**Hand-over after the visit to the freezer line integrator**

They need a machine that winds aluminium evaporator tube round the inner liners of chest freezers. They will fit it to one appliance factory, with their own decoiler, tape unit, cutter, fence and control cabinet. The factory runs mixed batches, so the operator must change liner size without exchanging tooling. We would build about 20 a year. It is a middle-priced machine: it must be sound, but nobody pays for finish.

What it must take:
- Liners 560 to 1,800 mm long, 550 to 850 mm wide and 600 to 850 mm high, inside. One end has a compressor step, about 200 mm long and 300 mm high.
- Thin liner walls, which must not be pushed in.
- Tube of 8 mm, pulled with up to 300 N. The pitch must be free over the whole wall.
- Liner and tube together up to 30 kg.
- Tube running along a wall at up to 0.6 m/s, for as many laps as the recipe asks.

Site:
- Fenced floor of 5 x 5 m, level to a few millimetres only. Clear height is 4 m, with a lifting aid for the liners.
- No more than 2,000 kg, as the hoist sets the limit.
- 380 V three-phase, 10 kW; air at 5 to 6 bar. Dry hall, two shifts.
- Stop to IEC 60204-1, category 1. Nothing may drop or drift when the power goes.
- The integrator wants plug-in connections at the machine, and drives that can be changed without taking the frames apart.

Our shop is that of any special-machine builder: turning, milling, grinding, sawing, sheet work, welding, painting and assembly. Outside firms offer castings, forgings, mouldings, extrusions, gear cutting, heat treatment and plating, and the usual catalogues supply motion parts.

The designer's answer:

**Which one moves, the tube or the liner?**

The decoiler stands on the floor, so I don't want the head to run round the liner: the coil would have to orbit with it, on a circle over 2 m wide. Turning the liner on a fixed axis is simpler, but the largest one measures 995 mm from its middle to a corner and 425 mm to a long wall. The roller would have to follow 570 mm in and out, twice a lap, with 300 N on it.

So I move the liner. It stands upside down on a mould, which turns on a table, and the table rides on two crossed slides. Each wall runs straight past a roller that climbs and is pressed on lightly. At a corner the slides hold that corner at the roller while the table turns. The largest liner needs table positions from -1,830 to +176 mm along the bed. Across it, the largest needs -664 mm and the shortest +250 mm. I give the travels -1,870 to +250 and -730 to +360 mm between buffers.

**A low stack on a poor floor**

The bed is 3 m long, of 76.2 mm square tube with 4 mm wall. Twenty feet each have two jack screws over an anchored plate, then shims and two hold-down screws, because the floor is only roughly level.

The bridge carries stand, table and liner, which I estimate at 750 kg. With two rails 1,880 mm apart, its two beams would sag about 1.7 mm under the stand's blocks. Four rails cut the longest span to 685 mm. One block's 1.8 kN then bends a beam 1,840 x 685³ / (48 x 206,000 x 1.0e6) = 0.06 mm. Four size 30 profile rails and eight blocks it is, with shims at each block, since four rails never agree by themselves.

**The long screw must not whirl**

At 0.6 m/s a 40 x 40 ball screw turns at 900 rpm. It measures 2,396 mm between bearing middles and has a root of about 33.6 mm. Fixed at one end and simply supported at the other, its limit is 15.1 x 33.6e7 / 2,396² = 884 rpm, which is too low. I put a preloaded pair of 7206 bearings at both ends. The factor becomes 21.9 and the limit 1,282 rpm. Only the far pair takes thrust. The near pair slides in a greased seat, because 30 K lengthen the screw by about 0.8 mm.

A 9.5 N m servo through a 2:1 belt gives 9.5 x 2 x 2π / 0.04 x 0.9 = 2,690 N. The tube asks for 300 N, and the rest accelerates about 950 kg at up to 2.5 m/s², less what screw and motor take to spin up. The cross travel has a 32 x 40 screw and 7.2 N m: 2,040 N for 750 kg and the same pull. Polyurethane buffers end both travels, with inductive switches 30 mm before them.

**Turning without end**

Every lap turns the table the same way, so a cable loop would wind up. Power, bus and air pass through a slip ring on the axis. Round it sits a slewing ring with 120 outside teeth of module 4, driven by a hardened pinion of 24 teeth and a 20:1 right-angle gearbox. The torque is 9.5 x 20 x 5 x 0.85 = 807 N m. The tube needs 300 N x 1.09 m = 327 N m at the farthest corner of the largest liner, whose middle sits 100 mm off the table's axis. Gearbox and slip ring come out downward, with the table left in place.

**One mould for every liner**

A fixed mould for each size is stiffer, but it is the exchange that the factory refuses. Four posts therefore move on two saddles. A right-and-left-hand Tr24 x 5 screw sets the length from 535 to 1,815 mm overall. Two Tr20 x 4 screws set the width from 530 to 870 mm. The posts close, the liner goes over them, and they spread to grip it. At 35% efficiency the 1.27 N m servos give about 560 N for length and up to 700 N for width (280 and 350 N a side), against seal drag and the grip on the liner. These screws lock themselves, so they need no brakes.

The rear posts are steel angles. Two shorter ones stand behind them, and together they fill the compressor step. A 4.76 mm aluminium plate closes the gap between the tall ones. An air-driven ladder frame, the filler, backs the middle of one long wall against a stop that is set by hand. Frame and plate end at 2,260 mm and carry the liner's floor. The tallest liner's rim then hangs at 1,410 mm, 43 mm above the front post feet and 33 mm above their screws. That leaves 80 mm of wall above the tall posts and about 50 above the short ones. Ending at 2,240 mm would save 20 mm of each, but the screw under the laying roller would then touch those of the feet in the last 14 mm at the rim.

**Laying the tube**

The tube passes an acetal bell mouth, two straightening banks at right angles, two guide rollers and a nozzle, then turns round a 120 mm acetal roller. That turn pulls the roller back with 300 N. A 32 mm cylinder pushes 804 mm² x 0.5 MPa = 402 N, so its regulator can be set some 50 N above the pull, and only that difference, give or take the friction of piston and bushings, presses on the liner while the tube pulls. If the tube breaks or is cut, the whole 350 N does, so the cylinder has only 60 mm of stroke, and its own end stops the roller 10 mm past the wall. With a stroke of 200 mm the roller could follow for 150. The cross travel sets where the wall stands, so the 10 mm can be made less; how far past is to be tested. Two 25.4 mm rods take the side pull. Fully out, the roller stands 522 mm beyond the outer bushings: 300 x 522 / 2 / 1,609 = 49 MPa.

The roller's groove travels from 1,162 to 2,352 mm above the floor, past both ends of the tallest wall. The carriage weighs about 68 kg, or 670 N. The 32 x 10 screw and 2.4 N m servo give 1,360 N. Its brake holds 3.2 N m where 1.07 is needed.

**Making twenty a year**

Patterns for cast frames would not pay at this number. I saw tube and weld each frame whole, relieve its stress, and only then mill the seats for rails, blocks and slewing ring. Bearing housings and nut brackets are milled from C45. Saddles and slide plates are ground on both faces, because blocks and rail seats bolt straight to them. Guards and trays are cut and folded sheet; rollers and bell mouths are turned acetal. Rails, screws, servos, gearbox, slewing ring, cylinders and drag chains are bought.

Drag chains feed the bridge, stand, lift and both width servos. Leads end at one plug box on the bed and one on the column. The cabinet stands apart.

Assembly runs upward. The bed is anchored and levelled, and its rails are laid. The long screw is built on the bench and lowered in. Bridge, cross drive, stand, slewing ring, table and mould follow, then the column. Belts, couplings and servos are reached by taking off guards held by two screws each.

**Against the brief**

- Liner sizes: met, with at least 7 mm a side to free or grip each. The largest stops only 10 mm short of a limit switch on the long travel, so homing must be good.
- Size change without new tooling: met. The longest move is 640 mm a side, 21 s at 30 mm/s, plus the filler's stop by hand.
- Walls not pushed in: to be tested. Only one long wall has a filler, and the shortest liners go without. Above about 690 mm width the step plate's free end leaves its post. If a wall gives, the other long wall needs a filler too, and the step plate a sliding leaf.
- Pull of 300 N: met by every driven axis that works against it. How hard many laps together squeeze the posts is to be tested. Ten can pull each corner with 3,000 N along both walls, for which posts and blocks must be worked out before release.
- Free pitch over the wall: met, but closely at the rim of the tallest liners. There the screw under the roller clears those of the front post feet by 6 mm, and the knob of the tube clamp by 5.
- Load of 30 kg: met; it is included in the moving masses.
- Wall speed of 0.6 m/s: met on both travels, at 900 rpm. The cross screw has 1,365 mm between bearing middles; even a 25 mm root gives it 15.1 x 25e7 / 1,365² = 2,026 rpm.
- Laps: endless, but slow. The largest liner takes 8.8 s along its walls and about 10 s at its corners, without starts and stops, so ten laps last over three minutes. That is the price of moving the heavy side.
- Floor: met, under 4.4 m of the 5 each way with the table's swing. The bed levels on its jacks; the column has none and must be shimmed.
- Height: met. The column is 2.61 m, but a tall liner passes over the mould at 3.11 m of the 4, so the lifting aid is essential.
- Mass: met by estimate, about 1,700 kg by assemblies and about 1,710 kg by the pieces as drawn, of the 2,000 allowed.
- Power: to be tested. Rated shaft power is 7.45 kW with every servo counted; peaks are higher. Those that coincide, and the drives' losses, must first be summed against the 10 kW.
- Air: met at 5 bar, where the head has 402 N and needs 350.
- Stop and holding: to be tested with the integrator's safety circuit. Both travels, table and lift have spring-applied brakes. Head and filler move by air: valves that keep them still without current have yet to be chosen.
- Plug-in connections: met. Drive changes: met for the servos, and for the width belts with every post in place, though slowly. The screw's two housings and one end bearing come off, the nut at that end is unscrewed from its bracket, and the posts are pushed apart by hand. The screw ends 368 mm from its middle and the spread post's bracket begins at 324, so the other post must draw the screw back 44 mm and the belt's width of 9; it can move 170. The lift's brake leaves with its servo, so a hand clamp on the front lift rail holds the carriage first: it grips with 1,200 N, and the carriage weighs 670.
- Two shifts: life isn't shown. It must be worked out for screws, bearings, blocks and belts from their makers' ratings.
- Price: not costed; the parts list must be priced before release.

design.py (build123d, millimetres) builds the pieces and their assembly, and ends with product, the parts list, where each made piece names the folder of its shop programs. Its other words: bodies: what moves as one, the first standing still; joins: how the copies of a body hold; joints: a tree, each at 0 in the pose drawn; after: joints that move first; stops: copies that meet at the end of a range; couples: gears, screws, belts and cables; cables: drawn only; order: each copy with the way it comes from, and how far; show: about six seconds of the product at work; stands: false if it is held, hung or bolted down; mounted: what a wall, door or bench holds; set: formed after fitting; comes_out: pulls right out; in_place: wound, tied or threaded where it sits; carries: the load of its use; yearly: how many are made in a year; spec: the ratings, loads, sizes and flows of such a product; drives: what moves each axis; tools: tool points with their payload; unit: two parts of one bought reducer or screw; tolerances: datums, sizes and fits that matter, by piece. Part 1 of 8:

FILE: design.py
"""Freezer liner tube winding machine: a mould that travels and turns, and a laying head that climbs a column."""

from collections import namedtuple
from math import acos, asin, cos, degrees, hypot, pi, radians, sin, tan

from build123d import *


# ---------------------------------------------------------------- stock
T2, T3, T5, T6, T8, T10, T13, T16, T19, T25 = 1.52, 2.66, 4.76, 6.35, 7.94, 9.53, 12.7, 15.88, 19.05, 25.4
GROUND = 18.5  # a plate of 19.05, ground flat on both faces
Section = namedtuple("Section", "w h wall")
TUBE = 76.2  # 3 inch square tube
FRAME = Section(TUBE, TUBE, 4)
TABLE_TUBE = Section(TUBE, TUBE, 3)
CROSS = Section(63.5, 50.8, 3)
WIDE = Section(101.6, 50.8, 4)
LIGHT = Section(50.8, 50.8, 3)
SLIM = Section(44.45, 44.45, 2)
RISER = Section(50.8, 76.2, 3)
POST = Section(50.8, 101.6, 3)
POST_RUNG = Section(101.6, 63.5, 3)
POST_SILL = Section(101.6, 38.1, 3)
ANGLE = Section(152.4, 101.6, T6)
CAP = T3
LEAD_IN = 0.5
SHIM = 0.91  # nominal: each is made up from sheets of 0.3 and more when its axis is aligned
SKIM = 0.7  # milled off a welded plate where the slewing ring or a guide block lies

# ---------------------------------------------------------------- standard parts
PITCH = {4: 0.7, 5: 0.8, 6: 1, 8: 1.25, 10: 1.5, 12: 1.75, 16: 2}
CLEAR = {4: 4.5, 5: 5.5, 6: 6.6, 8: 9, 10: 11, 12: 13.5, 16: 18}
CAP_HEAD = {4: 7, 5: 8.5, 6: 10, 8: 13, 10: 16, 12: 18}  # ISO 4762
COUNTERBORE = {5: 10, 6: 11, 10: 18}  # DIN 974
HEX_KEY = {4: 3, 5: 4, 6: 5, 8: 6, 10: 8, 12: 10}
SMALL_KEY = {5: 3, 6: 4, 10: 6}
SUNK_HEAD = 2.24  # ISO 10642, times the thread
BUTTON_HEAD = {5: (9.5, 2.75), 6: (10.5, 3.3)}  # ISO 7380
KEY = {12: (4, 1.5), 14: (5, 2), 18: (6, 2.5), 19: (6, 2.5), 22: (8, 3), 40: (12, 3)}  # DIN 6885: width, height over the shaft
SET_SCREW_L = 8
WASHER_D, WASHER_T = 16, 1.6  # ISO 10673 type N, captive on an M8 screw
SLIP, PRESS, PLASTIC_PRESS = 0.02, 0.02, 0.09
NIP = 0.3  # a pair of bearings stands proud of its housing, so that the retainer clamps it
JOURNAL_FIT = 0.008  # ISO 286 k5
SLIDING_SEAT = 0.01  # ISO 286 H6, greased, for outer rings that float
CIRCLIP = {25: (23.9, 1.2)}  # DIN 471: groove, thickness
FLOAT = 1.5  # each way, at the far journal of the cross and the lift screw, which grow when warm
DOWEL, SHORT_DOWEL, LONG_DOWEL, DOWEL_DEPTH = 8, 24, 55, 11  # ISO 2338
DOWEL_SLOT = (DOWEL + 2, DOWEL + 0.05)
RIVET_D, RIVET_L, RIVET_SHANK, RIVET_GRIP = 9, 15.5, 7, 3  # blind rivet nut M6 with a small countersunk head
T_NUT, T_NUT_TONGUE, T_NUT_STEP = 28, 17.7, 10  # DIN 508, M12 for a slot of 18
GROMMET_WALL, GROMMET_LIP = 3, 2
LUG_T, LUG_L, LUG_D = 1, 22, 6  # DIN 46234 ring terminal

# Profile rails and square blocks of the HGH pattern, with the flat bar that seats them
Guide = namedtuple("Guide", "w h pitch screw sink height block_w block_l steel_l across along tap thread lift seat_w seat_t end")
G30 = Guide(28, 26, 80, 8, 12, 45, 60, 98, 70, 40, 40, 8, 10, 6, 31.75, T13, 20)
G25 = Guide(23, 22, 60, 6, 9, 40, 48, 84, 58, 35, 35, 6, 8, 5.5, 31.75, T13, 20)
G20 = Guide(20, 17.5, 60, 5, 8.5, 30, 44, 77, 50, 32, 36, 5, 6, 4.6, 25.4, T10, 20)
CROSS_GUIDE = G30._replace(end=G30.pitch // 2)
RAIL_CAP_T = 3.5
TIP_ROOM = 0.7  # a screw ends this far short of a block's blind thread

Bearing = namedtuple("Bearing", "bore outer width split")
B206, B205 = Bearing(30, 62, 16, 40.2), Bearing(25, 52, 15, 33.6)
B003, B002, B201 = Bearing(17, 35, 10, 22.8), Bearing(15, 32, 9, 20.4), Bearing(12, 32, 10, 18.4)

# Servo motors with 130, 80 and 60 mm flanges
Servo = namedtuple("Servo", "frame flange pilot pilot_h circle screw shaft shaft_l plug")
S130 = Servo(130, 12, 110, 5, 145, 8, 22, 55, 26)
S80 = Servo(80, 8, 70, 3, 90, 6, 19, 35, 18)
S60 = Servo(60, 7, 50, 3, 70, 5, 14, 30, 14)
LONG_SERVO_L, CROSS_SERVO_L, TABLE_SERVO_L, LIFT_SERVO_L, MOULD_SERVO_L = 235, 210, 235, 170, 125

# Screws with their nuts (ball nuts to DIN 69051), nut brackets and bearing housings
# The screws' helices, and the balls of all nuts, blocks and bearings, are left out
Nut = namedtuple("Nut", "d lead body flange flats flange_t length circle screw angles")
SIX_HOLES = (-45, 0, 45, 135, 180, 225)
N40 = Nut(40, 40, 63, 93, 70, 15, 100, 78, 8, SIX_HOLES)
N32 = Nut(32, 10, 50, 80, 62, 15, 80, 65, 8, SIX_HOLES)
N32_STEEP = Nut(32, 40, 56, 86, 65, 15, 100, 71, 8, SIX_HOLES)
N24 = Nut(24, 5, 34, 60, 38, 8, 39, 47, 5, (0, 180))
N20 = Nut(20, 4, 28, 52, 32, 8, 38, 41, 5, (0, 180))
Bracket = namedtuple("Bracket", "w t drop rise screw across along")
LIP = 6
Housing = namedtuple("Housing", "w height foot seat screw across along lip", defaults=(0, LIP))
PAIR_206, PAIR_205 = 2 * B206.width, 2 * B205.width
TRAVEL_HOUSING = Housing(88, 100, 23, PAIR_206 - NIP, 12, 126, 28, 31)
CROSS_HOUSING = Housing(76, 80, 23, PAIR_205 - NIP, 12, 126, 28, 29)
LIFT_HOUSING = Housing(76, 60, 23, PAIR_205 - NIP, 10, 112)
LENGTH_HOUSING = Housing(52, 45, 16, B003.width, 8, 84)
WIDTH_HOUSING = Housing(44, 24.5, 15, B002.width, 6, 74)
LIFT_MOUNT = Housing(90, LIFT_HOUSING.height + SHIM, 23, 10, 8, 124)
LENGTH_MOUNT = Housing(70, LENGTH_HOUSING.height, 16, 10, 8, 102)
HOUSING_FILLET = 8.5
Buffer = namedtuple("Buffer", "d length screw stud drop")
TRAVEL_BUFFER = Buffer(50, 80, 10, 20, 61)  # takes the bridge's 220 J in 25 mm, which leaves 20 between ball nut and pedestal
NUT_BUFFER_DROP = 58  # the long travel's near buffer rides on the nut bracket and meets the pedestal
CROSS_BUFFER = Buffer(40, 80, 10, 20, 54)  # takes the stand's 135 J
LIFT_BUFFER = Buffer(20, 40, 6, 10, 44)
LOCKNUT_L, THREAD_L = 12, 14
TRAVEL_END_D, CROSS_END_D, LIFT_END_D, LENGTH_END_D = 22, 18, 18, 12

# Toothed belts of 5 mm pitch and their guards
BELT_PITCH, BELT_T, PULLEY_HUB, PULLEY_FLANGE = 5, 2, 12, 2
SMALL_TEETH, LARGE_TEETH = 24, 48
TRAVEL_BELT_W, WIDTH_BELT_W = 25, 9
TRAVEL_CENTRES, TRAVEL_SLOPE = 133.6, 12
MOTOR_X, MOTOR_Y = -TRAVEL_CENTRES * cos(radians(TRAVEL_SLOPE)), -TRAVEL_CENTRES * sin(radians(TRAVEL_SLOPE))
MOTOR_HEIGHT = TRAVEL_HOUSING.height + MOTOR_Y
CROSS_MOTOR_Y = MOTOR_HEIGHT - CROSS_HOUSING.height
CROSS_SLOPE = degrees(asin(-CROSS_MOTOR_Y / TRAVEL_CENTRES))
CROSS_MOTOR_X = -TRAVEL_CENTRES * cos(radians(CROSS_SLOPE))
PULLEY_Z = PAIR_206 + THREAD_L
PULLEY_L = PULLEY_HUB + TRAVEL_BELT_W + 2 + 2 * PULLEY_FLANGE
MOTOR_PLATE_Z, MOTOR_PLATE_W, MOTOR_FOOT_L = 106, 140, 56
DRIVE_BASE = (-235, 100, -144, 116)  # across from, to; along from, to
GUARD_X, GUARD_Z, GUARD_FOOT = (-210, 48), (35, 114), 20
GUARD_H, GUARD_INNER_END, GUARD_OUTER_END = TRAVEL_HOUSING.height + 46, (GUARD_X[0], -46), (-54, GUARD_X[1])
SENSOR_W, SENSOR_H, SENSOR_HOLES, SENSOR_GAP = 40, 36, 28, 4
OVERRUN = 30  # from a travel's limit switch to its buffer
PEDESTAL_BASE, PEDESTAL_PAD, PEDESTAL_HOLES, PEDESTAL_MID = (160, 80), (160, 84), (128, 52), 28
PEDESTAL_H, CROWN, CROSS_PEDESTAL_LIP = TRAVEL_HOUSING.height - T13 - SHIM, 6, 13
RIB = (60, 40)
# A preloaded pair of 7206, back to back, keeps the long screw's near end from tilting, and floats in the pedestal's seat
NEAR_LIP, NEAR_GAP = 2, 1  # cold, the pair stands this far off the seat's lip; the screw grows away from it
NEAR_SEAT_Z = NEAR_LIP - LIP
NEAR_PAIR_Z = NEAR_SEAT_Z + NEAR_GAP

# Drag chains and trays
Chain = namedtuple("Chain", "w h side holes")
CHAIN, SMALL_CHAIN = Chain(112, 46, 8, 70), Chain(46, 30, 5, 18)
CHAIN_BAR, CHAIN_END, CHAIN_END_T = 4, 20, 4
LONG_CHAIN_R, CROSS_CHAIN_R, LIFT_CHAIN_R = 110, 100, 70
LONG_TAIL, CROSS_TAIL, LIFT_TAIL = 1210, 740, 35
TRAY_W, TRAY_H, TRAY_BEND = 128, 40, 5
BOX, BOX_HOLES = (110, 130, 60), 80
SOCKET_D, SOCKET_H, SOCKETS = 21, 12, [(x, y) for x in (-42, -14, 14, 42) for y in (-42, 42)]
BASE_EARTH, STAND_EARTH, COLUMN_EARTH = (-125, 40), (150, -180), (-100, -75)
PAD = (100, 50.8)

# ---------------------------------------------------------------- bed
BED_L = 3000
RAIL_X = (-880, -335, 350, 1000)
ROW_Y = (35, 600, 1545, 2420, 2965)
END_FOOT = 54
FOOT_Y = (END_FOOT, *ROW_Y[1:4], BED_L - END_FOOT)
FLOOR_PLATE, ANCHOR_HOLES, FOOT_PLATE, FOOT_STUB, JACK = (170, 230), (124, 190), (150, 160), 25, (57, 62)
# Two jack screws lift a foot off its anchored floor plate; shims go under the stub, and two sunk screws pull it down on them
JACK_L, HOLD_DOWN_SINK = 60, 10
BED_Z = 2 * T16 + FOOT_STUB
BED_TOP = BED_Z + TUBE
BAY = [b - a - TUBE for a, b in zip(RAIL_X, RAIL_X[1:])]
LONG_SCREW_X = 25
LONG_RANGE = (-1870, 250)  # from buffer to buffer; the largest liner, 1800 x 850, takes -1830 to 176
LONG_TRAY_X, LONG_TRAY_Y = -574, (15, 2450)
LONG_BEND_Y = 880
TRUNKING, LID = Section(76.2, 44.45, 1.9), Section(82.55, 12.7, 1.9)  # galvanised channel in stock sizes
TRUNKING_X, TRUNKING_Y = 800, (70, 2450)
LID_L, LID_SPOTS = 2000, ((690, 100), (810, 130))

# ---------------------------------------------------------------- bridge
AXIS_X, AXIS_Y = 100, 2235
GAUGE = 580
BLOCK_PLATE, BLOCK_PLATE_HOLES = (150, 126), (120, 96)
BLOCK_PAD_Z = T16 + SHIM
BLOCK_STACK = G30.seat_t + G30.height + BLOCK_PAD_Z
BRIDGE_STUB = 75
BRIDGE_Z = BED_TOP + BLOCK_STACK + T13 + BRIDGE_STUB
BRIDGE_TOP = BRIDGE_Z + TUBE
BRIDGE_X = (-955, 1045)
CROSS_RAIL_L = BRIDGE_X[1] - BRIDGE_X[0]  # the blocks stay on their rails while the left buffer gives
TIE_X, BEARER_X = (-893, 240, 1004), (-785, -335, 560)
CROSS_TRAY_X, CROSS_TRAY_Y, CROSS_TRAY_Z, STOOL_L = (-905, 770), -140, BRIDGE_TOP + LIGHT.h, 110
STAY_W, STAY_H, STAY_FOOT, STAY_BACK = 76, 100, 36, 70  # an angle beside the cross pedestal backs the tray's wall between two stools
STAY_Y = CROSS_TRAY_Y - TRAY_W / 2
OUTRIGGER_Y, OUTRIGGER_L = (-110, 120), 290
CROSS_RANGE = (-730, 360)  # from buffer to buffer; liners take -664 to 250
CROSS_BEND_X = 725
TRAVEL_BRACKET = Bracket(120, 50, 86, 50, 10, 96, 26)
CROSS_BRACKET_SIZE = TRAVEL_BRACKET._replace(drop=72, rise=70)
NUT_PLATE, NUT_REACH, NUT_GUSSET, NUT_GUSSET_X = (160, 72), 42, (66, 54), 70
CHAIN_LUG, CHAIN_REACH = (120, 70), 45
LONG_LUG_Z, CROSS_LUG_Z = BED_TOP + T3 + 2 * LONG_CHAIN_R, CROSS_TRAY_Z + T3 + 2 * CROSS_CHAIN_R

# ---------------------------------------------------------------- stand
STAND_X, LEG_SPAN, STAND_TOP = 192, 680, 945
LEG_Z = BRIDGE_TOP + BLOCK_STACK + T13
MID_RUNG_Z, LOW_RUNG_Z = 700, CROSS_LUG_Z - T16 - TUBE / 2
GUSSET = (85, 95)
TOP_PLATE = (740, 640)
# The gearbox from the top down: barrel, waist, bolted rim, neck, then under its square case a bolted cover and the sump; diameter and depth of each
GEARBOX_STEPS = ((186, 140), (168, 152), (194, 170), (136, 190), (134, 322), (112, 348), (70, 362))
GEARBOX_W, GEARBOX_CASE_Z, GEARBOX_CAP_Z = 140, (-305, -180), -226
GEARBOX_CAPS, GEARBOX_SIDE_COVER = ((88, -80, 84), (64, 0, 150), (40, -88, 158)), (96, 8)  # diameter, from, to; diameter, height
GEARBOX_BOLTS = ((176, 170, 12), (122, 322, 6))  # circle, depth, count
# Slewing ring, pinion, the gearbox's flanges and slip ring
MODULE, RING_TEETH, PINION_TEETH, BACKLASH = 4, 120, 24, 0.2
PINION_X = MODULE * (RING_TEETH + PINION_TEETH) / 2
RING_BORE, RING_RACE, RING_H, RING_STEP, INNER_CIRCLE, OUTER_CIRCLE, RING_BOLTS = 300, 385, 40, 6, 335, 435, 12
INNER_SEAT, OUTER_SEAT = (296, 390), (380, 492)
RING_Z = STAND_TOP + T13 - SKIM
PINION_GUARD = (116, 100, 40)
PINION_BORE, PINION_W, PINION_LIFT, RECESS_D, RECESS_H, END_WASHER = 40, 38, 5, 56, 9, (52, 8)
GEARBOX_PILOT, GEARBOX_DROP, GEARBOX_FACE, GEARBOX_RATIO = 130, 146, 125, 20
GEARBOX_FLANGE, GEARBOX_HOLES = (200, 226, 18), (172, 200)
SLIP_D, SLIP_FLANGE, SLIP_HOLES, SLIP_FLANGE_T, SLIP_GAP, SLIP_PINS, SLIP_PIN_D = 100, 140, 88, 8, 3, 84, 10
CABLE_HOLE, LEAD_HOLE, HOSE_HOLE = 54, 18, 24
VALVE_BLOCK, VALVE_Y = (170, 44, 42), 55

# ---------------------------------------------------------------- table and mould
TABLE_W, TABLE_L = 850, 2020
HUB_Z = RING_Z + RING_STEP + RING_H - SKIM
TABLE_Z = HUB_Z + T16
DECK_TOP = TABLE_Z + TUBE + T10
DECK_LIP = 4
SLIP_Z = STAND_TOP - SLIP_FLANGE_T
SLIP_H = TABLE_Z + TUBE - SLIP_GAP - SLIP_Z
HOME_SENSOR, HOME_LEAD, HOME_FLAG = ((TABLE_W - TUBE) / 2, -280), (330, -215), 50
TABLE_ROWS = (270, 600, 969)
HUB_PLATE, HUB_BORE = (500, 600), 300
HUB_CLAMPS = (430, 400)  # holes for clamping while the ring's seat is milled
WINDOW_X, WINDOW_Y = (190, 345), ((310, 560), (640, 800))
MOULD_GAUGE, TAB, TAB_HOLES = 550, (180, 50.8), 152
RISER_TOP = DECK_TOP + T8 + RISER.h
SADDLE_Z = RISER_TOP + G20.seat_t + G20.height
SADDLE_TOP = SADDLE_Z + GROUND
SADDLE_Y, SADDLE, SADDLE_BASE = 810, (760, 290), 200
LENGTH_RANGE, WIDTH_RANGE = (-580, 60), (-35, 135)  # for liners from 560 x 550 to 1800 x 850, with 7 or more a side to free or stretch them
LENGTH_NUT_Y = 82
LENGTH_BRACKET = Bracket(70, 32, 42, SADDLE_Z - DECK_TOP - LENGTH_HOUSING.height, 6, 44, 0)
LENGTH_SHOULDER = SADDLE_Y - LENGTH_NUT_Y + LENGTH_BRACKET.t / 2 + LENGTH_RANGE[1]
LENGTH_STOP = SADDLE_Y - LENGTH_NUT_Y - LENGTH_BRACKET.t / 2 + LENGTH_RANGE[0] - CAP_HEAD[6] / 2
LENGTH_END, LENGTH_COUPLING_Z, LENGTH_MOTOR_Z = 842, 826, 880
MOULD_COUPLING, LIFT_COUPLING = (34, 36), (48, 50)
LENGTH_GUARD_W, LENGTH_GUARD_H, LENGTH_GUARD_Z = 70, 68, (822, 862)
HOOD_W, HOOD_H, HOOD_Z, PLUG_HOLE = 112, 79, (900, 1012), 30
TABLE_SENSORS = [(-386, y) for y in (-939, -752, -264)]  # open limit, reference, closed limit
FLAG, FLAG_D, FLAG_SINK = (-370, -52), 38.1, 6.5
TABLE_BOX_Y, TABLE_BOX_RISE = 60, 48  # its middle stands so far above its screws
# A small drag chain lies on the deck under each saddle, and carries the leads of its width servo
SADDLE_CHAIN_X, SADDLE_CHAIN_ENDS, SADDLE_BEND_Y, SADDLE_TAIL = -160, (185, 730), 830, 40
SADDLE_CHAIN_R = (SADDLE_Z - DECK_TOP - SMALL_CHAIN.h) / 2
SLIDE_X, SLIDE_OUTLINE = 215, [(-118, 63), (-118, -5), (-45, -137), (30, -137), (115, -5), (115, 63)]
WIDTH_RAIL_Y, WIDTH_SCREW_Y, WIDTH_NUT_X, NUT_SCREW_SINK = (-110, 25), -35, 205, 9
WIDTH_BLOCKS = [(125, WIDTH_RAIL_Y[1]), *[(WIDTH_NUT_X, y) for y in WIDTH_RAIL_Y]]  # three blocks keep a post upright
WIDTH_SEAT_T, SEAT_GAP = 28, 72  # the belt passes between the halves of the outer seat
SLIDE_Z = WIDTH_SEAT_T + G20.height
SLIDE_TOP = SADDLE_TOP + SLIDE_Z + GROUND
WIDTH_BRACKET = Bracket(64, 32, 22, SLIDE_Z - WIDTH_HOUSING.height, 6, 48, 0)
WIDTH_SHOULDER = WIDTH_NUT_X + WIDTH_BRACKET.t / 2 + WIDTH_RANGE[1]
WIDTH_STOP = WIDTH_NUT_X - WIDTH_BRACKET.t / 2 + WIDTH_RANGE[0] - CAP_HEAD[6] / 2
# The width servo hangs before the saddle's outer edge, over the hood
WIDTH_CENTRES, WIDTH_SLOPE, WIDTH_PULLEY_Z, WIDTH_PLATE = 152.5, 18, 2, 64
WIDTH_MOTOR = (-WIDTH_CENTRES * cos(radians(WIDTH_SLOPE)), -WIDTH_CENTRES * sin(radians(WIDTH_SLOPE)))
# The tail of its plate lies under the saddle, on two screws in slots: drawing it outward tightens the belt
TAIL_SCREW_Y, TAIL_END, TAKE_UP = (-134, -86), -76, 6
BELT_SLOT = (11, 32)
COVER_X, COVER_ROOF, COVER_H, COVER_Z, COVER_SLOT = (-40, 25), -61, 49, (1, 40), (24, 37)  # over the screw's pulley
PULLEY_GUARD_X, PULLEY_GUARD_Y, PULLEY_GUARD_LIP = (-174, 4), (-52, 10), 24
SIGHT_HOLE, SIGHT_PITCH = 10, 13  # the belt is looked at through the guard's front
FOOT_BOLT_X, FOOT_BOLT_Y = 48, (-65, 5, 50)
FRONT_BOLTS, REAR_BOLTS = ([(x, y) for x in (-FOOT_BOLT_X, FOOT_BOLT_X) for y in rows] for rows in (FOOT_BOLT_Y[1:], FOOT_BOLT_Y[::2]))
FOOT_DOWELS = [(x, sum(FOOT_BOLT_Y[1:]) / 2) for x in (-FOOT_BOLT_X, FOOT_BOLT_X)]
POST_Y, SHORT_POST_Y, POST_W, POST_TOP = 65, -140, 160, 2180
# A front post runs down behind its slide; its foot lies on a packer, and reaches between the post's tubes
PACKER, PACKER_Y, FRONT_FOOT_Y, FRONT_FOOT_CORNER = (POST_W, 76.2), 25, -7, 15
FRONT_POST_Z, FRONT_FOOT_TOP = 1290, SLIDE_TOP + T25 + T19
REAR_FOOT_W, REAR_FOOT_Y, REAR_POST_Z = 170, (-145, 170), SLIDE_TOP + T13
FACING_ROWS, FACING_HOLES, FACING_Z = (1470, 1680, 1890, 2100), 56, 1415
SHORT_TOP, SHORT_ROWS, SHORT_FACING_W = 1910, (1470, 1660, 1850), 200
POST_RIB_Z = [POST_TOP - T6 - 147 * k for k in range(6)]
FLOOR_Z = 2260  # filler and step plate end level, and the liner's floor lies on them; at the tallest liner's rim the roller's screw then clears those of the feet
STEP_PLATE, STEP_PLATE_X, STEP_HOLES = (480, 300), 35, [(x, z) for x in (-50, 10) for z in (1990, 2145)]
STEP_PLATE_Z = FLOOR_Z - STEP_PLATE[1]
RIGHT_POST_Y = POST_Y + 0.5  # the step plate's free end slides past the right post
STEP_BEVEL, STEP_BEVEL_ANGLE = 4, 20  # leads that end back onto the post when a wide mould closes
STEP_PLATE_END = STEP_PLATE_X - STEP_PLATE[0]
# The tube's first end is laid in a fork under the liner's rim, and a star knob squeezes it there
CLAMP, CLAMP_SLOT, CLAMP_AXIS, CLAMP_Z = (34, 30), (7, 17), 17, 1345
CLAMP_SCREW_L, KNOB_D, KNOB_H, KNOB_HUB = 35, 32, 20, 14  # DIN 6336
STOP_RANGE = (WIDTH_RANGE[0], 125)
FILLER_RANGE = (-210, STOP_RANGE[1])
FILLER_BEAM, FILLER_LEG_X = (TABLE_W + 2 * DECK_LIP, 130), 387
FILLER_RAIL_X, FILLER_RAIL_L, FILLER_RAIL_Y, FILLER_BLOCKS = -118, 520, -25, (135, 215)
FILLER_PLATE_X, FILLER_PLATE_W, FILLER_W, FILLER_RUNG_Z = (95, 300), 110, 270, 1675
FILLER_BEAM_TOP, FILLER_SEAT_T = SADDLE_Z + T16, T19
FILLER_PLATE_Z = FILLER_SEAT_T + G20.height
FILLER_Z = FILLER_BEAM_TOP + FILLER_PLATE_Z + GROUND
FILLER_CYLINDER_Y, FILLER_CYLINDER_Z, FILLER_LUG_T = 35, 24, 25.4
STOP, STOP_Y, STOP_SLOT = (32, 12, 30), 43, 19.5  # the filler's stop is set by hand to the liner's width
REST, REST_AT, REST_HOLES = (220, 57.15, 63.5), (-230, -25), 160  # keeps the rim of a tilted liner off the filler's cylinder

# Round air cylinders of the MAL pattern, 32 mm bore, with a pivot tail whose hole is in line with the ports: M24 x 2 at both ends, M10 x 1.25 on the rod
CYL_BORE, CYL_D, CYL_CAP, CYL_DEAD, CYL_THREAD, CYL_NOSE, PISTON_L = 32, 36, 25, 70, 24, 14, 20
CYL_TAIL_L, CYL_TAIL_W, CYL_PIVOT = 27, 16, 15
ROD_D, ROD_THREAD, ROD_PITCH, ROD_THREAD_L, ROD_OUT = 12, 10, 1.25, 22, 8
# The tail swings and slides on a shoulder screw in its forked eye, so that the cylinder follows the slide that it drives
PIVOT_D, PIVOT_L, PIVOT_PLAY, PIVOT_THREAD, PIVOT_THREAD_L, PIVOT_HEAD = 10, 30, 0.04, 8, 13, (16, 7)  # ISO 7379
EYE_W, EYE_GAP, EYE_TOP, EYE_FLOOR = 39, 20, 12, 15
REED, REED_BAND = (8, 9, 24), 8  # reed switches, each on a band round the barrel

# ---------------------------------------------------------------- column and head
COLUMN_X, COLUMN_Y, COLUMN_H, COLUMN_D, COLUMN_GAUGE = 1578, 1368, 2610, 860, 403
KNEE_Z, LEAN = 656, 9
SIDE_RUNG_Z, FRONT_RUNG, COLUMN_PAD_X = (1130, 1943), (58, 940), (38, 410, 822)
LIFT_RAIL_Z, LIFT_RAIL_L = 1030, 1480
LIFT_GUARD_W, LIFT_GUARD_H, LIFT_GUARD_Z = 94, 101, (32, 98)
LIFT_RANGE = (-480, 710)
LIFT_SHOULDER_Z, LIFT_END, LIFT_COUPLING_Z, LIFT_MOTOR_Z = 835, 72, 48, 116
LOWER_PLATE_Z, UPPER_PLATE_Z, BEARING_PLATE_W = (700, 900), (2470, 2570), 440
LIFT_SENSOR_Z = (1140, 2330)
BACK_PLATE_W, BACK_PLATE_Z, LIFT_BLOCK_Z = 510, (1540, 1762), (1586, 1716)
# A hand clamp between the blocks of the front rail holds the carriage while the lift servo is changed; its lever's hub, reach and length
RAIL_CLAMP, RAIL_CLAMP_Z, RAIL_CLAMP_LEVER = G25._replace(block_l=38, steel_l=30, across=20, along=0), sum(LIFT_BLOCK_Z) / 2, (14, 66, 60)
LIFT_STACK, BLOCK_LAND_W = G25.seat_t + G25.height - SKIM, G25.block_w + 6
LIFT_SCREW_X = TUBE - LIFT_MOUNT.height
LIFT_NUT_Z = 1725
LIFT_BRACKET = Bracket(100, 50, 55, LIFT_SCREW_X + LIFT_STACK - SHIM, 8, 76, 26)
LIFT_SPAN = LIFT_NUT_Z + LIFT_BRACKET.t / 2 + LIFT_RANGE[1] + LIFT_BUFFER.length + LIP - LIFT_SHOULDER_Z
STOP_LUG, STOP_LUG_REACH = (80, 50.8), 62
SHELF_TOP, SHELF_L, SHELF_GUSSET = 1630, 425, (320, 130, 20)
LIFT_CHAIN_X, LIFT_BEND_Z, LIFT_CHAIN_ENDS, CHAIN_ARM_Y, CHAIN_ARM_H = 245, 2060, (1760, 1624), 105, 63.5
HOSE_Y, COLUMN_VALVE_X = 80, 640
SLIDE_AXIS_Y, ROD_GAUGE, GUIDE_ROD_D, GUIDE_ROD_L, ROD_HOLE = 40, 80, 25.4, 660, 30
BUSHING, BUSHING_AXIS, BUSHING_HOLES, BUSHING_X = (76, 52, 130), 26, (54, 100), (-208, -340)
HEAD_RANGE, HEAD_AT_WORK = (-50, 10), 0  # the cylinder's own end stops the roller 10 past the wall
HEAD_CYLINDER_X, HEAD_CYLINDER_Z, HEAD_ROD_EXTRA = -130, 72, 320
HEAD_PLATE_X = HEAD_CYLINDER_X - (HEAD_RANGE[1] - HEAD_RANGE[0]) - CYL_DEAD - CYL_NOSE - ROD_OUT - HEAD_ROD_EXTRA + HEAD_RANGE[0]
HEAD_PLATE_W, HEAD_PLATE_Z, HEAD_PLATE_T = 120, (-8, 116), 25
ARM_T, ARM_L, ARM_TOP, ARM_TIP, ARM_HEEL, ARM_SCREWS, ROLLER_REACH = 32, 275, 112, 88, (5, 105, 215), (40, 98), 240
LAYING_D, LAYING_H, GUIDE_ROLLER_D, ROLLER_H, ROLLER_BORE = 120, 30, 70, 44, 26
SPACER = (18, 12.5, ROLLER_H - 2 * B201.width)
SHORT_SPACER = (*SPACER[:2], LAYING_H - 2 * B201.width)
TUBE_D, TUBE_PLAY, GROOVE_R, GROOVE_DEPTH = 8, 0.5, 4.2, 3
LAYING_Z = -3
# A nozzle on the arm's near side leads the tube into the laying roller's groove
NOZZLE, NOZZLE_FLANGE, NOZZLE_FLARE = (18, 34), (26, 8), 6  # diameter and length of each
NOZZLE_AT = (LAYING_D / 2 - GROOVE_DEPTH + (TUBE_D - ARM_T) / 2, LAYING_Z + LAYING_H / 2)  # out from the arm, and up
HOLDER_REACH, HOLDER_EYE, HOLDER_Z, HOLDER_NECK, HOLDER_SCREWS = 165, 15, (42, 82), 22, (52, 72)
# Tube line and straightener
LINE_Y, LINE_Z, GUIDE_ROLLER_X = -118, SPACER[2] + ROLLER_H / 2, -275
ROLL_D, ROLL_ROOT, ROLL_W, ROLL_PITCH = 30, 26, 14, 36
ROLL_Y = (ROLL_ROOT + TUBE_D) / 2
ROLL_SPACER = (12, 8.5, LINE_Z - T13 - ROLL_W / 2)
ROLL_BAR, ROLL_BAR_Y, BAR_SCREW_Y = (100, 38), 24, 33
BANK_X, BANK_PLATE = (-178, -68), (110, 108)
SETTING_LUG, SETTING_LUG_Y, SETTING_Z, SETTING_L = (26, 20), 47, 9, 25  # a screw with a lock nut pushes each pressure bar into the tube
ENTRY_BORE, ENTRY_FLARE, ENTRY_SHANK, ENTRY_FLANGE = 10, 12, (HOSE_HOLE, T16), (40, 12)
GUARD_POSTS, GUARD_POST_H, GUARD_POST_FOOT, GUARD_POST_HOLES = ((1655, 1865), (2125, 2500)), 940, (54, 96), 72

# From a nut bracket's middle to its screw's shoulder and to its pedestal, when it meets the buffer there
LONG_TO_SHOULDER, LONG_TO_PEDESTAL = (TRAVEL_BRACKET.t / 2 + TRAVEL_BUFFER.length + lip for lip in (TRAVEL_HOUSING.lip, LIP))
CROSS_TO_SHOULDER, CROSS_TO_PEDESTAL = (TRAVEL_BRACKET.t / 2 + CROSS_BUFFER.length + lip for lip in (CROSS_HOUSING.lip, CROSS_PEDESTAL_LIP))
LONG_SPAN = LONG_RANGE[1] - LONG_RANGE[0] + LONG_TO_SHOULDER + LONG_TO_PEDESTAL
NEAR_SHOULDER, NEAR_THREAD, NEAR_END = (-LONG_SPAN - NEAR_PAIR_Z - z for z in (0, PAIR_206, PAIR_206 + THREAD_L))  # along the long screw
CROSS_SPAN = CROSS_RANGE[1] - CROSS_RANGE[0] + CROSS_TO_SHOULDER + CROSS_TO_PEDESTAL
# Three limit switches read the flank of a nut bracket; the fourth hangs under the bridge and reads the long pedestal's flank
DRIVE_SENSOR, PEDESTAL_SENSOR = ((side * ((TRAVEL_BRACKET.w + SENSOR_W) / 2 + SENSOR_GAP), reach + OVERRUN - (TRAVEL_BRACKET.t + SENSOR_W) / 2)
                                 for side, reach in ((-1, LONG_TO_SHOULDER), (1, CROSS_TO_PEDESTAL)))

# Turns that point a piece's z to one side, with its y up
TO_RIGHT, TO_FRONT = Location(Plane.YZ), Location(Plane.XZ)
TO_LEFT, TO_REAR = Rot(Z=180) * TO_RIGHT, Rot(Z=180) * TO_FRONT
FLIP, ON_Y = Rot(Y=180), Rot(X=-90)
BOTH = (-1, 1)


# ---------------------------------------------------------------- hole patterns
def grid(dx, dy, x=0, y=0):
    """The corners of a rectangle about (x, y); two spots if one side is 0."""
    return sorted({(x + i * dx / 2, y + j * dy / 2) for i in BOTH for j in BOTH})


def mirrored(spots):
    return [(-x, y) for x, y in spots]


def span(size):
    return -size / 2, size / 2


def polar(d, angles):
    return [(d / 2 * cos(radians(a)), d / 2 * sin(radians(a))) for a in angles]


def rail_holes(guide, length):
    return list(range(guide.end, length, guide.pitch))


def block_grip(guide, length):
    """From a block's top to the head of its screw."""
    return length - guide.thread + TIP_ROOM


def servo_holes(servo):
    return polar(servo.circle, range(45, 360, 90))


def ring_holes(circle):
    return polar(circle, range(15, 360, 360 // RING_BOLTS))


def ring_dowels(circle):
    return grid(0, circle)


def retainer_holes(housing):
    return grid(housing.w - 22, housing.w - 22)


def housing_mid(housing):
    return (housing.seat - housing.lip) / 2


def housing_screws(housing):
    return grid(housing.across, housing.along, 0, -housing_mid(housing))


def hat_screws(x, z):
    """One screw in each foot of a folded guard."""
    return grid(x[1] - x[0] + GUARD_FOOT + 4, 0, sum(x) / 2, -sum(z) / 2)


def strut_x(z):
    """The middle of the column's leaning strut at a height."""
    return COLUMN_D - TUBE / 2 - (z - KNEE_Z) * tan(radians(LEAN))


def side_rung_length(z):
    return strut_x(z) - TUBE / 2 / cos(radians(LEAN)) - TUBE


def pulley_radius(teeth):
    return teeth * BELT_PITCH / (2 * pi) - 0.57


JACK_SPOTS, HOLD_DOWN_SPOTS = ([(s * JACK[0], s * way * JACK[1]) for s in BOTH] for way in (1, -1))
TABLE_ROW_Y = [s * y for s in BOTH for y in TABLE_ROWS]
TAB_SPOTS = [(s * MOULD_GAUGE / 2, y) for s in BOTH for y in TABLE_ROW_Y]
TAB_SCREWS = [p for x, y in TAB_SPOTS for p in grid(TAB_HOLES, 0, x, y)]
FILLER_SCREWS = grid(2 * FILLER_LEG_X, TAB_HOLES)
LENGTH_HOUSING_Z = LENGTH_SHOULDER + LENGTH_HOUSING.seat
LENGTH_MOUNT_Z = LENGTH_MOTOR_Z - LENGTH_MOUNT.seat
LENGTH_HOUSING_SCREWS = grid(LENGTH_HOUSING.across, 2 * (LENGTH_HOUSING_Z - housing_mid(LENGTH_HOUSING)))
LENGTH_MOUNT_SCREWS = grid(LENGTH_MOUNT.across, 0, 0, -LENGTH_MOUNT_Z - housing_mid(LENGTH_MOUNT))
HOOD_SCREWS, GUARD_SCREWS = hat_screws(span(HOOD_W), HOOD_Z), hat_screws(GUARD_X, GUARD_Z)
LENGTH_GUARD_SCREWS, LIFT_GUARD_SCREWS = hat_screws(span(LENGTH_GUARD_W), LENGTH_GUARD_Z), hat_screws(span(LIFT_GUARD_W), LIFT_GUARD_Z)
COVER_SCREWS, PULLEY_GUARD_SCREWS = (grid(22, 0, sum(COVER_Z) / 2, WIDTH_SCREW_Y + x + 12) for x in (COVER_X[1], PULLEY_GUARD_X[1]))
MOTOR_FOOT_Z = MOTOR_PLATE_Z - MOTOR_FOOT_L / 2
MOTOR_FOOT_SCREWS = grid(80, 24)
STAY_SCREWS = grid(0, STAY_W - 30, STAY_Y - STAY_FOOT + 13, STAY_BACK - STAY_W / 2)
SADDLE_GRIP, FILLER_GRIP, LIFT_GRIP = block_grip(G20, 16), block_grip(G20, 20), block_grip(G25, 20)
SADDLE_BLOCKS = grid(MOULD_GAUGE, SADDLE_BASE)
SADDLE_SCREWS = [p for x, y in SADDLE_BLOCKS for p in grid(G20.across, G20.along, x, y)]
WIDTH_HOUSING_Z = WIDTH_SHOULDER + WIDTH_HOUSING.seat
WIDTH_HOUSING_SCREWS = grid(2 * (WIDTH_HOUSING_Z - housing_mid(WIDTH_HOUSING)), WIDTH_HOUSING.across, 0, WIDTH_SCREW_Y)
TAIL_SCREWS = [(-T10 / 2, y) for y in TAIL_SCREW_Y]
WIDTH_RAIL_SCREWS = [(x - SADDLE[0] / 2, y) for y, gap in zip(WIDTH_RAIL_Y, (SEAT_GAP, 0)) for x in rail_holes(G20, SADDLE[0]) if abs(2 * x - SADDLE[0]) >= gap]
SLIDE_SCREWS = [p for x, y in WIDTH_BLOCKS for p in grid(G20.along, G20.across, x - SLIDE_X, y)]
SLIDE_NUT_SCREWS = grid(0, WIDTH_BRACKET.across, WIDTH_NUT_X - SLIDE_X, WIDTH_SCREW_Y)
FILLER_BLOCK_SCREWS = [p for x in FILLER_BLOCKS for p in grid(G20.along, G20.across, x, FILLER_RAIL_Y)]
FILLER_EYE_X = -FILLER_BEAM[0] / 2 + T19 / 2 + CYL_PIVOT
FILLER_LUG_X = FILLER_EYE_X + FILLER_RANGE[1] - 2 * FILLER_RANGE[0] + CYL_DEAD + CYL_NOSE + ROD_OUT
STOP_X = FILLER_LUG_X + FILLER_LUG_T + STOP[0] / 2
FILLER_FRAME_X = FILLER_PLATE_X[1] - SLIM.w / 2
BACK_PLATE_SCREWS = [p for s in BOTH for z in LIFT_BLOCK_Z for p in grid(G25.across, G25.along, s * COLUMN_GAUGE / 2, z)]
RAIL_CLAMP_SCREWS = grid(RAIL_CLAMP.across, 0, COLUMN_GAUGE / 2, RAIL_CLAMP_Z)  # seen from the head, as those of the blocks
BUSHING_SPOTS = [p for x in BUSHING_X for p in grid(0, ROD_GAUGE, x, SLIDE_AXIS_Y)]
BUSHING_SCREWS = [p for x, y in BUSHING_SPOTS for p in grid(BUSHING_HOLES[1], BUSHING_HOLES[0], x, y)]
GUIDE_ROLLERS = grid(0, GUIDE_ROLLER_D - 2 * GROOVE_DEPTH + TUBE_D + TUBE_PLAY, GUIDE_ROLLER_X, LINE_Y)
FIXED_ROLLS = [(k * ROLL_PITCH, -ROLL_Y) for k in (-1, 0, 1)]
PRESSURE_ROLLS = grid(ROLL_PITCH, 0, 0, ROLL_Y)
FIXED_BAR_SCREWS, PRESSURE_BAR_SCREWS = grid(ROLL_PITCH, 0, 0, -BAR_SCREW_Y), grid(2 * ROLL_PITCH + 4, 0, 0, BAR_SCREW_Y - 2)
LONG_CHAIN_Y = AXIS_Y - (GAUGE + TUBE) / 2 - CHAIN_REACH
CROSS_CHAIN_X = STAND_X + (LEG_SPAN - TUBE) / 2 - 10
LONG_RUNS = (ROW_Y[3] - LONG_BEND_Y, LONG_CHAIN_Y - LONG_BEND_Y)  # from the bend to the fixed and the moving end
CROSS_RUNS = (CROSS_BEND_X - BEARER_X[0], CROSS_BEND_X - CROSS_CHAIN_X)
LIFT_RUNS = tuple(LIFT_BEND_Z - z for z in LIFT_CHAIN_ENDS)
SADDLE_RUNS = tuple(SADDLE_BEND_Y - y for y in SADDLE_CHAIN_ENDS)
DECK_CHAIN_SCREWS = [p for s in (1, -1) for p in grid(SMALL_CHAIN.holes, 0, s * SADDLE_CHAIN_X, -s * SADDLE_CHAIN_ENDS[0])]
SADDLE_CHAIN_SCREWS = grid(SMALL_CHAIN.holes, 0, SADDLE_CHAIN_X, SADDLE_Y - SADDLE_CHAIN_ENDS[1])
CHAIN_PLATE_X = (LIFT_CHAIN_X + LIFT_CHAIN_R + CHAIN.h / 2, LIFT_CHAIN_X - LIFT_CHAIN_R + CHAIN.h / 2)
LIFT_NUT_SCREWS = grid(LIFT_BRACKET.across, LIFT_BRACKET.along, 0, LIFT_NUT_Z - SHELF_TOP)
CHAIN_ARM_SCREWS = grid(0, CHAIN_ARM_H - 19, CHAIN_ARM_Y, LIFT_CHAIN_ENDS[1] - SHELF_TOP)
TOP_RUNG_L = round(strut_x(COLUMN_H - TUBE) - TUBE / 2 + 8)
STRUT_L = (COLUMN_H - CAP - TUBE - KNEE_Z) / cos(radians(LEAN))


# ---------------------------------------------------------------- features
def holes(d, spots, face=Location(), depth=None):
    """Holes at spots of a face: through all, or to a depth."""
    with Locations(*[face * Pos(*spot) for spot in spots]):
        if depth is None:
            Hole(d / 2)
        else:
            Cylinder(d / 2, depth, align=(Align.CENTER, Align.CENTER, Align.MAX), mode=Mode.SUBTRACT)


def sunk_holes(thread, spots, top, depth=None):
    with Locations(*[Pos(x, y, top) for x, y in spots]):
        CounterSinkHole(CLEAR[thread] / 2, SUNK_HEAD * thread / 2, depth, counter_sink_angle=90)


def bored_holes(thread, spots, face, depth):
    holes(CLEAR[thread], spots, face)
    holes(COUNTERBORE[thread], spots, face, depth)


def rivet_holes(spots, face):
    with Locations(*[face * Pos(*spot) for spot in spots]):
        CounterSinkHole(RIVET_D / 2, RIVET_D / 2 + LEAD_IN, RIVET_GRIP, counter_sink_angle=90)


def on_top(y):
    """A face that looks along +y; its spots are (x, -z)."""
    return Pos(0, y, 0) * ON_Y


def plate(size, t, corner=3, at=(0, 0)):
    with BuildSketch() as outline:
        with Locations(at):
            RectangleRounded(*size, corner) if corner else Rectangle(*size)
    extrude(outline.sketch, t)


def shaped_plate(corners, t):
    with BuildSketch() as outline:
        Polygon(*corners, align=None)
    extrude(outline.sketch, t, dir=(0, 0, 1))


def gusset(size, t, land=8):
    shaped_plate([(0, 0), (size[0], 0), (size[0], land), (land, size[1]), (0, size[1])], t)


def window(x, y, t, corner=10):
    with BuildSketch() as opening:
        with Locations((sum(x) / 2, sum(y) / 2)):
            RectangleRounded(abs(x[1] - x[0]), abs(y[1] - y[0]), corner)
    extrude(opening.sketch, t, mode=Mode.SUBTRACT)


def block(x, y, z, mode=Mode.ADD):
    with Locations((sum(x) / 2, sum(y) / 2, sum(z) / 2)):
        Box(x[1] - x[0], y[1] - y[0], z[1] - z[0], mode=mode)


def disc(d, z0, z1, mode=Mode.ADD, at=Location()):
    with Locations(at * Pos(0, 0, (z0 + z1) / 2)):
        Cylinder(d / 2, z1 - z0, mode=mode)


def turned(corners):
    """A body of revolution from (diameter, z) corners."""
    with BuildSketch(Plane.XZ) as half:
        Polygon(*[(d / 2, z) for d, z in corners], align=None)
    revolve(half.sketch, Axis.Z)


def sleeve(outer, bore, length):
    turned([(bore, 0), (outer, 0), (outer, length), (bore, length)])


def ring_seat(diameters, z):
    with BuildSketch(Plane.XY.offset(z)) as track:
        Circle(diameters[1] / 2)
        Circle(diameters[0] / 2, mode=Mode.SUBTRACT)
    extrude(track.sketch, SKIM, mode=Mode.SUBTRACT)


def dowel_seats(spots, t):
    """For two dowels that stand in a bought part, in line along y: a reamed hole, and a slot that points at it."""
    holes(DOWEL + SLIP, spots[:1])
    with BuildSketch() as slot:
        with Locations(spots[1]):
            SlotOverall(*DOWEL_SLOT, rotation=90)
    extrude(slot.sketch, t, mode=Mode.SUBTRACT)


def lead_in(d, z, way=1):
    """A chamfer at the mouth of a bore that opens toward way."""
    with Locations(Pos(0, 0, z - way * LEAD_IN / 2) * Rot(X=90 - 90 * way)):
        Cone(d / 2, d / 2 + LEAD_IN, LEAD_IN, mode=Mode.SUBTRACT)


def corner_radius(section):
    return 1.5 * section.wall


def tube(section, length, start=0, end=0):
    """Hollow section along z from 0; start and end are mitres across its width."""
    with BuildSketch(Plane.XY.offset(-section.w * bool(start))) as ring:
        RectangleRounded(section.w, section.h, corner_radius(section))
        RectangleRounded(section.w - 2 * section.wall, section.h - 2 * section.wall, corner_radius(section) - section.wall, mode=Mode.SUBTRACT)
    extrude(ring.sketch, length + section.w * (bool(start) + bool(end)))
    for mitre, z, keep in ((start, 0, Keep.TOP), (end, length, Keep.BOTTOM)):
        if mitre:
            split(bisect_by=Plane(Pos(0, 0, z) * Rot(Y=-mitre)), keep=keep)


def tube_cap(section):
    plate((section.w - section.wall, section.h - section.wall), CAP, section.wall)


def angle_post(side, top, rows):
    """An angle with its corner on the axis; its short leg carries a facing."""
    w, h, t = ANGLE
    shaped_plate([(0, 0), (-side * w, 0), (-side * w, t), (-side * t, t), (-side * t, h), (0, h)], top - REAR_POST_Z)
    holes(6, [p for z in rows for p in grid(FACING_HOLES, 0, h / 2, z - REAR_POST_Z)], TO_RIGHT)

def channel(section, length):
    """Stock channel along z, with its back on y = 0."""
    w, h, t = section.w / 2, section.h, section.wall
    shaped_plate([(-w, h), (-w, 0), (w, 0), (w, h), (w - t, h), (w - t, t), (t - w, t), (t - w, h)], length)


def folded(corners, t, length, radius=None):
    """Sheet folded along z, through the corners of its middle line; the inside radius is one thickness unless given."""
    with BuildSketch() as section:
        with BuildLine():
            FilletPolyline(*corners, radius=(radius or t) + t / 2)
        trace(line_width=t)
    extrude(section.sketch, length, dir=(0, 0, 1))


def channel_line(w, h, t):
    return [(-(w - t) / 2, h), (-(w - t) / 2, t / 2), ((w - t) / 2, t / 2), ((w - t) / 2, h)]


def hat_line(x, h, t):
    return [(x[0] - GUARD_FOOT, t / 2), (x[0], t / 2), (x[0], h), (x[1], h), (x[1], t / 2), (x[1] + GUARD_FOOT, t / 2)]


TRAY_LINE = channel_line(TRAY_W, TRAY_H, T3)
STAY_LINE = [(STAY_Y - STAY_FOOT, T3 / 2), (STAY_Y - T3 / 2, T3 / 2), (STAY_Y - T3 / 2, STAY_H)]
GUARD_LINE = hat_line(GUARD_X, GUARD_H, T2)
PINION_GUARD_LINE = channel_line(*PINION_GUARD[:2], T3)
HOOD_LINE = hat_line(span(HOOD_W), HOOD_H, T2)
LENGTH_GUARD_LINE = hat_line(span(LENGTH_GUARD_W), LENGTH_GUARD_H, T2)
LIFT_GUARD_LINE = hat_line(span(LIFT_GUARD_W), LIFT_GUARD_H, T2)
COVER_LINE = [(COVER_ROOF, COVER_H), *hat_line(COVER_X, COVER_H, T2)[3:]]
PULLEY_GUARD_LINE = [(PULLEY_GUARD_X[0] + PULLEY_GUARD_LIP, PULLEY_GUARD_Y[1]), (PULLEY_GUARD_X[0], PULLEY_GUARD_Y[1]), *[(x, PULLEY_GUARD_Y[0]) for x in PULLEY_GUARD_X],
                     *[(PULLEY_GUARD_X[1] + x, -GROUND - T2 / 2) for x in (0, GUARD_FOOT)]]


def hat(line, z):
    folded(line, T2, z[1] - z[0])
    holes(CLEAR[5], hat_screws((line[1][0], line[-2][0]), (0, z[1] - z[0])), on_top(T2), T2)


def guard_end(x, h):
    plate((x[1] - x[0], h), T2, at=(sum(x) / 2, h / 2))


def bracket_shim(bracket):
    plate((bracket.w - 4, bracket.t), SHIM)
    holes(CLEAR[bracket.screw], grid(bracket.across, bracket.along))


def grommet(hole, t):
    """z = 0 is the face of the plate that it is pushed into."""
    bore = hole - 2 * GROMMET_WALL
    turned([(bore, -t - GROMMET_LIP), (hole - 1, -t - GROMMET_LIP), (hole + 1.4, -t), (hole, -t), (hole, 0), (hole + 2 * GROMMET_WALL, 0),
            (hole + 2 * GROMMET_WALL, GROMMET_LIP), (bore, GROMMET_LIP)])


def lidded_box(rise=0):
    plate(BOX[:2], BOX[2] - 12, 6)
    with BuildSketch(Plane.XY.offset(BOX[2] - 12)) as lid:
        RectangleRounded(BOX[0] + 3, BOX[1] + 3, 7)
    extrude(lid.sketch, 12)
    holes(CLEAR[5], grid(BOX_HOLES, 0, 0, -rise))
    holes(11, grid(BOX_HOLES, 0, 0, -rise), Pos(0, 0, BOX[2]), BOX[2] - 12)


def key(d, z0, z1):
    block((0, d / 2 + KEY[d][1]), span(KEY[d][0]), (z0, z1))


def keyed_bore(d, z0, z1):
    disc(d + SLIP, z0, z1, Mode.SUBTRACT)
    block((0, d / 2 + KEY[d][1] + 0.3), span(KEY[d][0] + SLIP), (z0, z1), Mode.SUBTRACT)


def gear(teeth, z0, z1, root_fillet=0):
    """Involute spur teeth, 20 degrees, with a tooth on +x."""
    pitch = MODULE * teeth / 2
    base, root, tip = pitch * cos(radians(20)), pitch - 1.25 * MODULE, pitch + MODULE
    involute = lambda r: tan(acos(base / r)) - acos(base / r)
    half = lambda r: (pi * MODULE / 2 - BACKLASH) / (2 * pitch) + involute(pitch) - involute(max(r, base))
    low = max(base, root)
    flank = lambda r, side: (r * cos(half(r)), side * r * sin(half(r)))
    with BuildSketch() as tooth:
        with BuildLine():
            for side in BOTH:
                ThreePointArc(flank(low, side), flank(pitch, side), flank(tip, side))
            ThreePointArc(flank(tip, -1), (tip, 0), flank(tip, 1))
            Polyline(flank(low, 1), flank(root - 1, 1), flank(root - 1, -1), flank(low, -1))
        make_face()
    with BuildSketch(Plane.XY.offset(z0)) as wheel:
        Circle(root)
        with PolarLocations(0, teeth):
            add(tooth.sketch)
        if root_fillet:
            fillet([v for v in wheel.vertices() if abs(hypot(v.X, v.Y) - root) < 0.01], root_fillet)
    extrude(wheel.sketch, z1 - z0)


def rail(guide, length):
    w, h = guide.w / 2, guide.h
    side = [(w, 0), (w, 0.3 * h), (0.7 * w, 0.45 * h), (0.7 * w, 0.6 * h), (w, 0.75 * h), (w, 0.9 * h), (0.85 * w, h)]
    shaped_plate(side + [(-x, y) for x, y in reversed(side)], length)
    spots = [(0, -z) for z in rail_holes(guide, length)]
    holes(CLEAR[guide.screw], spots, on_top(h), h)
    holes(CAP_HEAD[guide.screw] + 1, spots, on_top(h), guide.sink)


def rail_seat(guide, length, t, hole):
    block(span(guide.seat_w), (-t, 0), (0, length))
    holes(hole, [(0, -z) for z in rail_holes(guide, length)], on_top(0), t)


def guide_block(guide):
    block(span(guide.block_w), (guide.lift, guide.height), span(guide.steel_l))
    block(span(guide.block_w - 2), (guide.lift, guide.height - 2), span(guide.block_l - 6))
    block(span(guide.block_w - 4), (guide.lift, guide.height - 4), span(guide.block_l))
    w, h = guide.w / 2 + 0.03, guide.h
    side = [(w, 0), (w, 0.35 * h), (0.75 * w, 0.48 * h), (0.75 * w, 0.622 * h), (w, 0.748 * h), (w, h + 0.03)]
    with BuildSketch() as way:
        Polygon(*side, *[(-x, y) for x, y in reversed(side)], align=None)
    extrude(way.sketch, guide.block_l, both=True, mode=Mode.SUBTRACT)
    holes(guide.tap, grid(guide.across, guide.along), on_top(guide.height), guide.thread)


def inner_ring(bearing):
    sleeve(bearing.split, bearing.bore, bearing.width)


def outer_ring(bearing):
    sleeve(bearing.outer, bearing.split + 0.1, bearing.width)


def plug_spots(length):
    """Where the power and the encoder socket stand along a servo."""
    return -0.5 * length, -length + 18


def servo_stator(servo, length):
    with BuildSketch() as flange:
        RectangleRounded(servo.frame, servo.frame, servo.frame / 20)
    extrude(flange.sketch, -servo.flange)
    with BuildSketch() as case:
        RegularPolygon(servo.frame / 2 - 1, 8, major_radius=False, rotation=22.5)
    extrude(case.sketch, -(length - 36))
    disc(servo.frame - 6, -length, 0)
    disc(servo.pilot - SLIP, 0, servo.pilot_h)
    for z in plug_spots(length):
        disc(servo.plug, 0, servo.frame / 2 + servo.plug, at=Pos(0, 0, z) * ON_Y)
    disc(servo.frame / 2 + 1, -length + 40, -servo.flange, Mode.SUBTRACT)
    disc(servo.shaft + 0.06, -length + 10, servo.pilot_h, Mode.SUBTRACT)
    holes(CLEAR[servo.screw], servo_holes(servo), depth=servo.flange)


def servo_rotor(servo, length):
    d, core, tip = servo.shaft, servo.frame / 2, servo.shaft_l
    turned([(0, -length + 11), (d, -length + 11), (d, -length + 40.05), (core, -length + 40.05), (core, -servo.flange - 0.05),
            (d, -servo.flange - 0.05), (d, tip - LEAD_IN), (d - 2 * LEAD_IN, tip), (0, tip)])
    key(d, servo.pilot_h + 5, tip - 2)


def flanged_nut(nut):
    with BuildSketch() as flange:
        Circle(nut.flange / 2)
        Rectangle(nut.flange, nut.flats, mode=Mode.INTERSECT)
    extrude(flange.sketch, -nut.flange_t)
    disc(nut.body - 0.05, 0, nut.length - nut.flange_t)
    holes(nut.d + 0.1, [(0, 0)])
    holes(CLEAR[nut.screw], polar(nut.circle, nut.angles), depth=nut.flange_t)


def screw_shaft(nut, bearing, tail, neck, end_d, end):
    """z = 0 is the shoulder of the driven end; tail gives the (diameter, z) corners of the other end."""
    d, pair = bearing.bore, 2 * bearing.width
    turned([*tail, (nut.d, 0), (d + JOURNAL_FIT, 0), (d + JOURNAL_FIT, pair), (d, pair), (d, neck), (end_d, neck), (end_d, end - 1), (end_d - 2, end), (0, end)])
    key(end_d, neck + 4, end - 3)
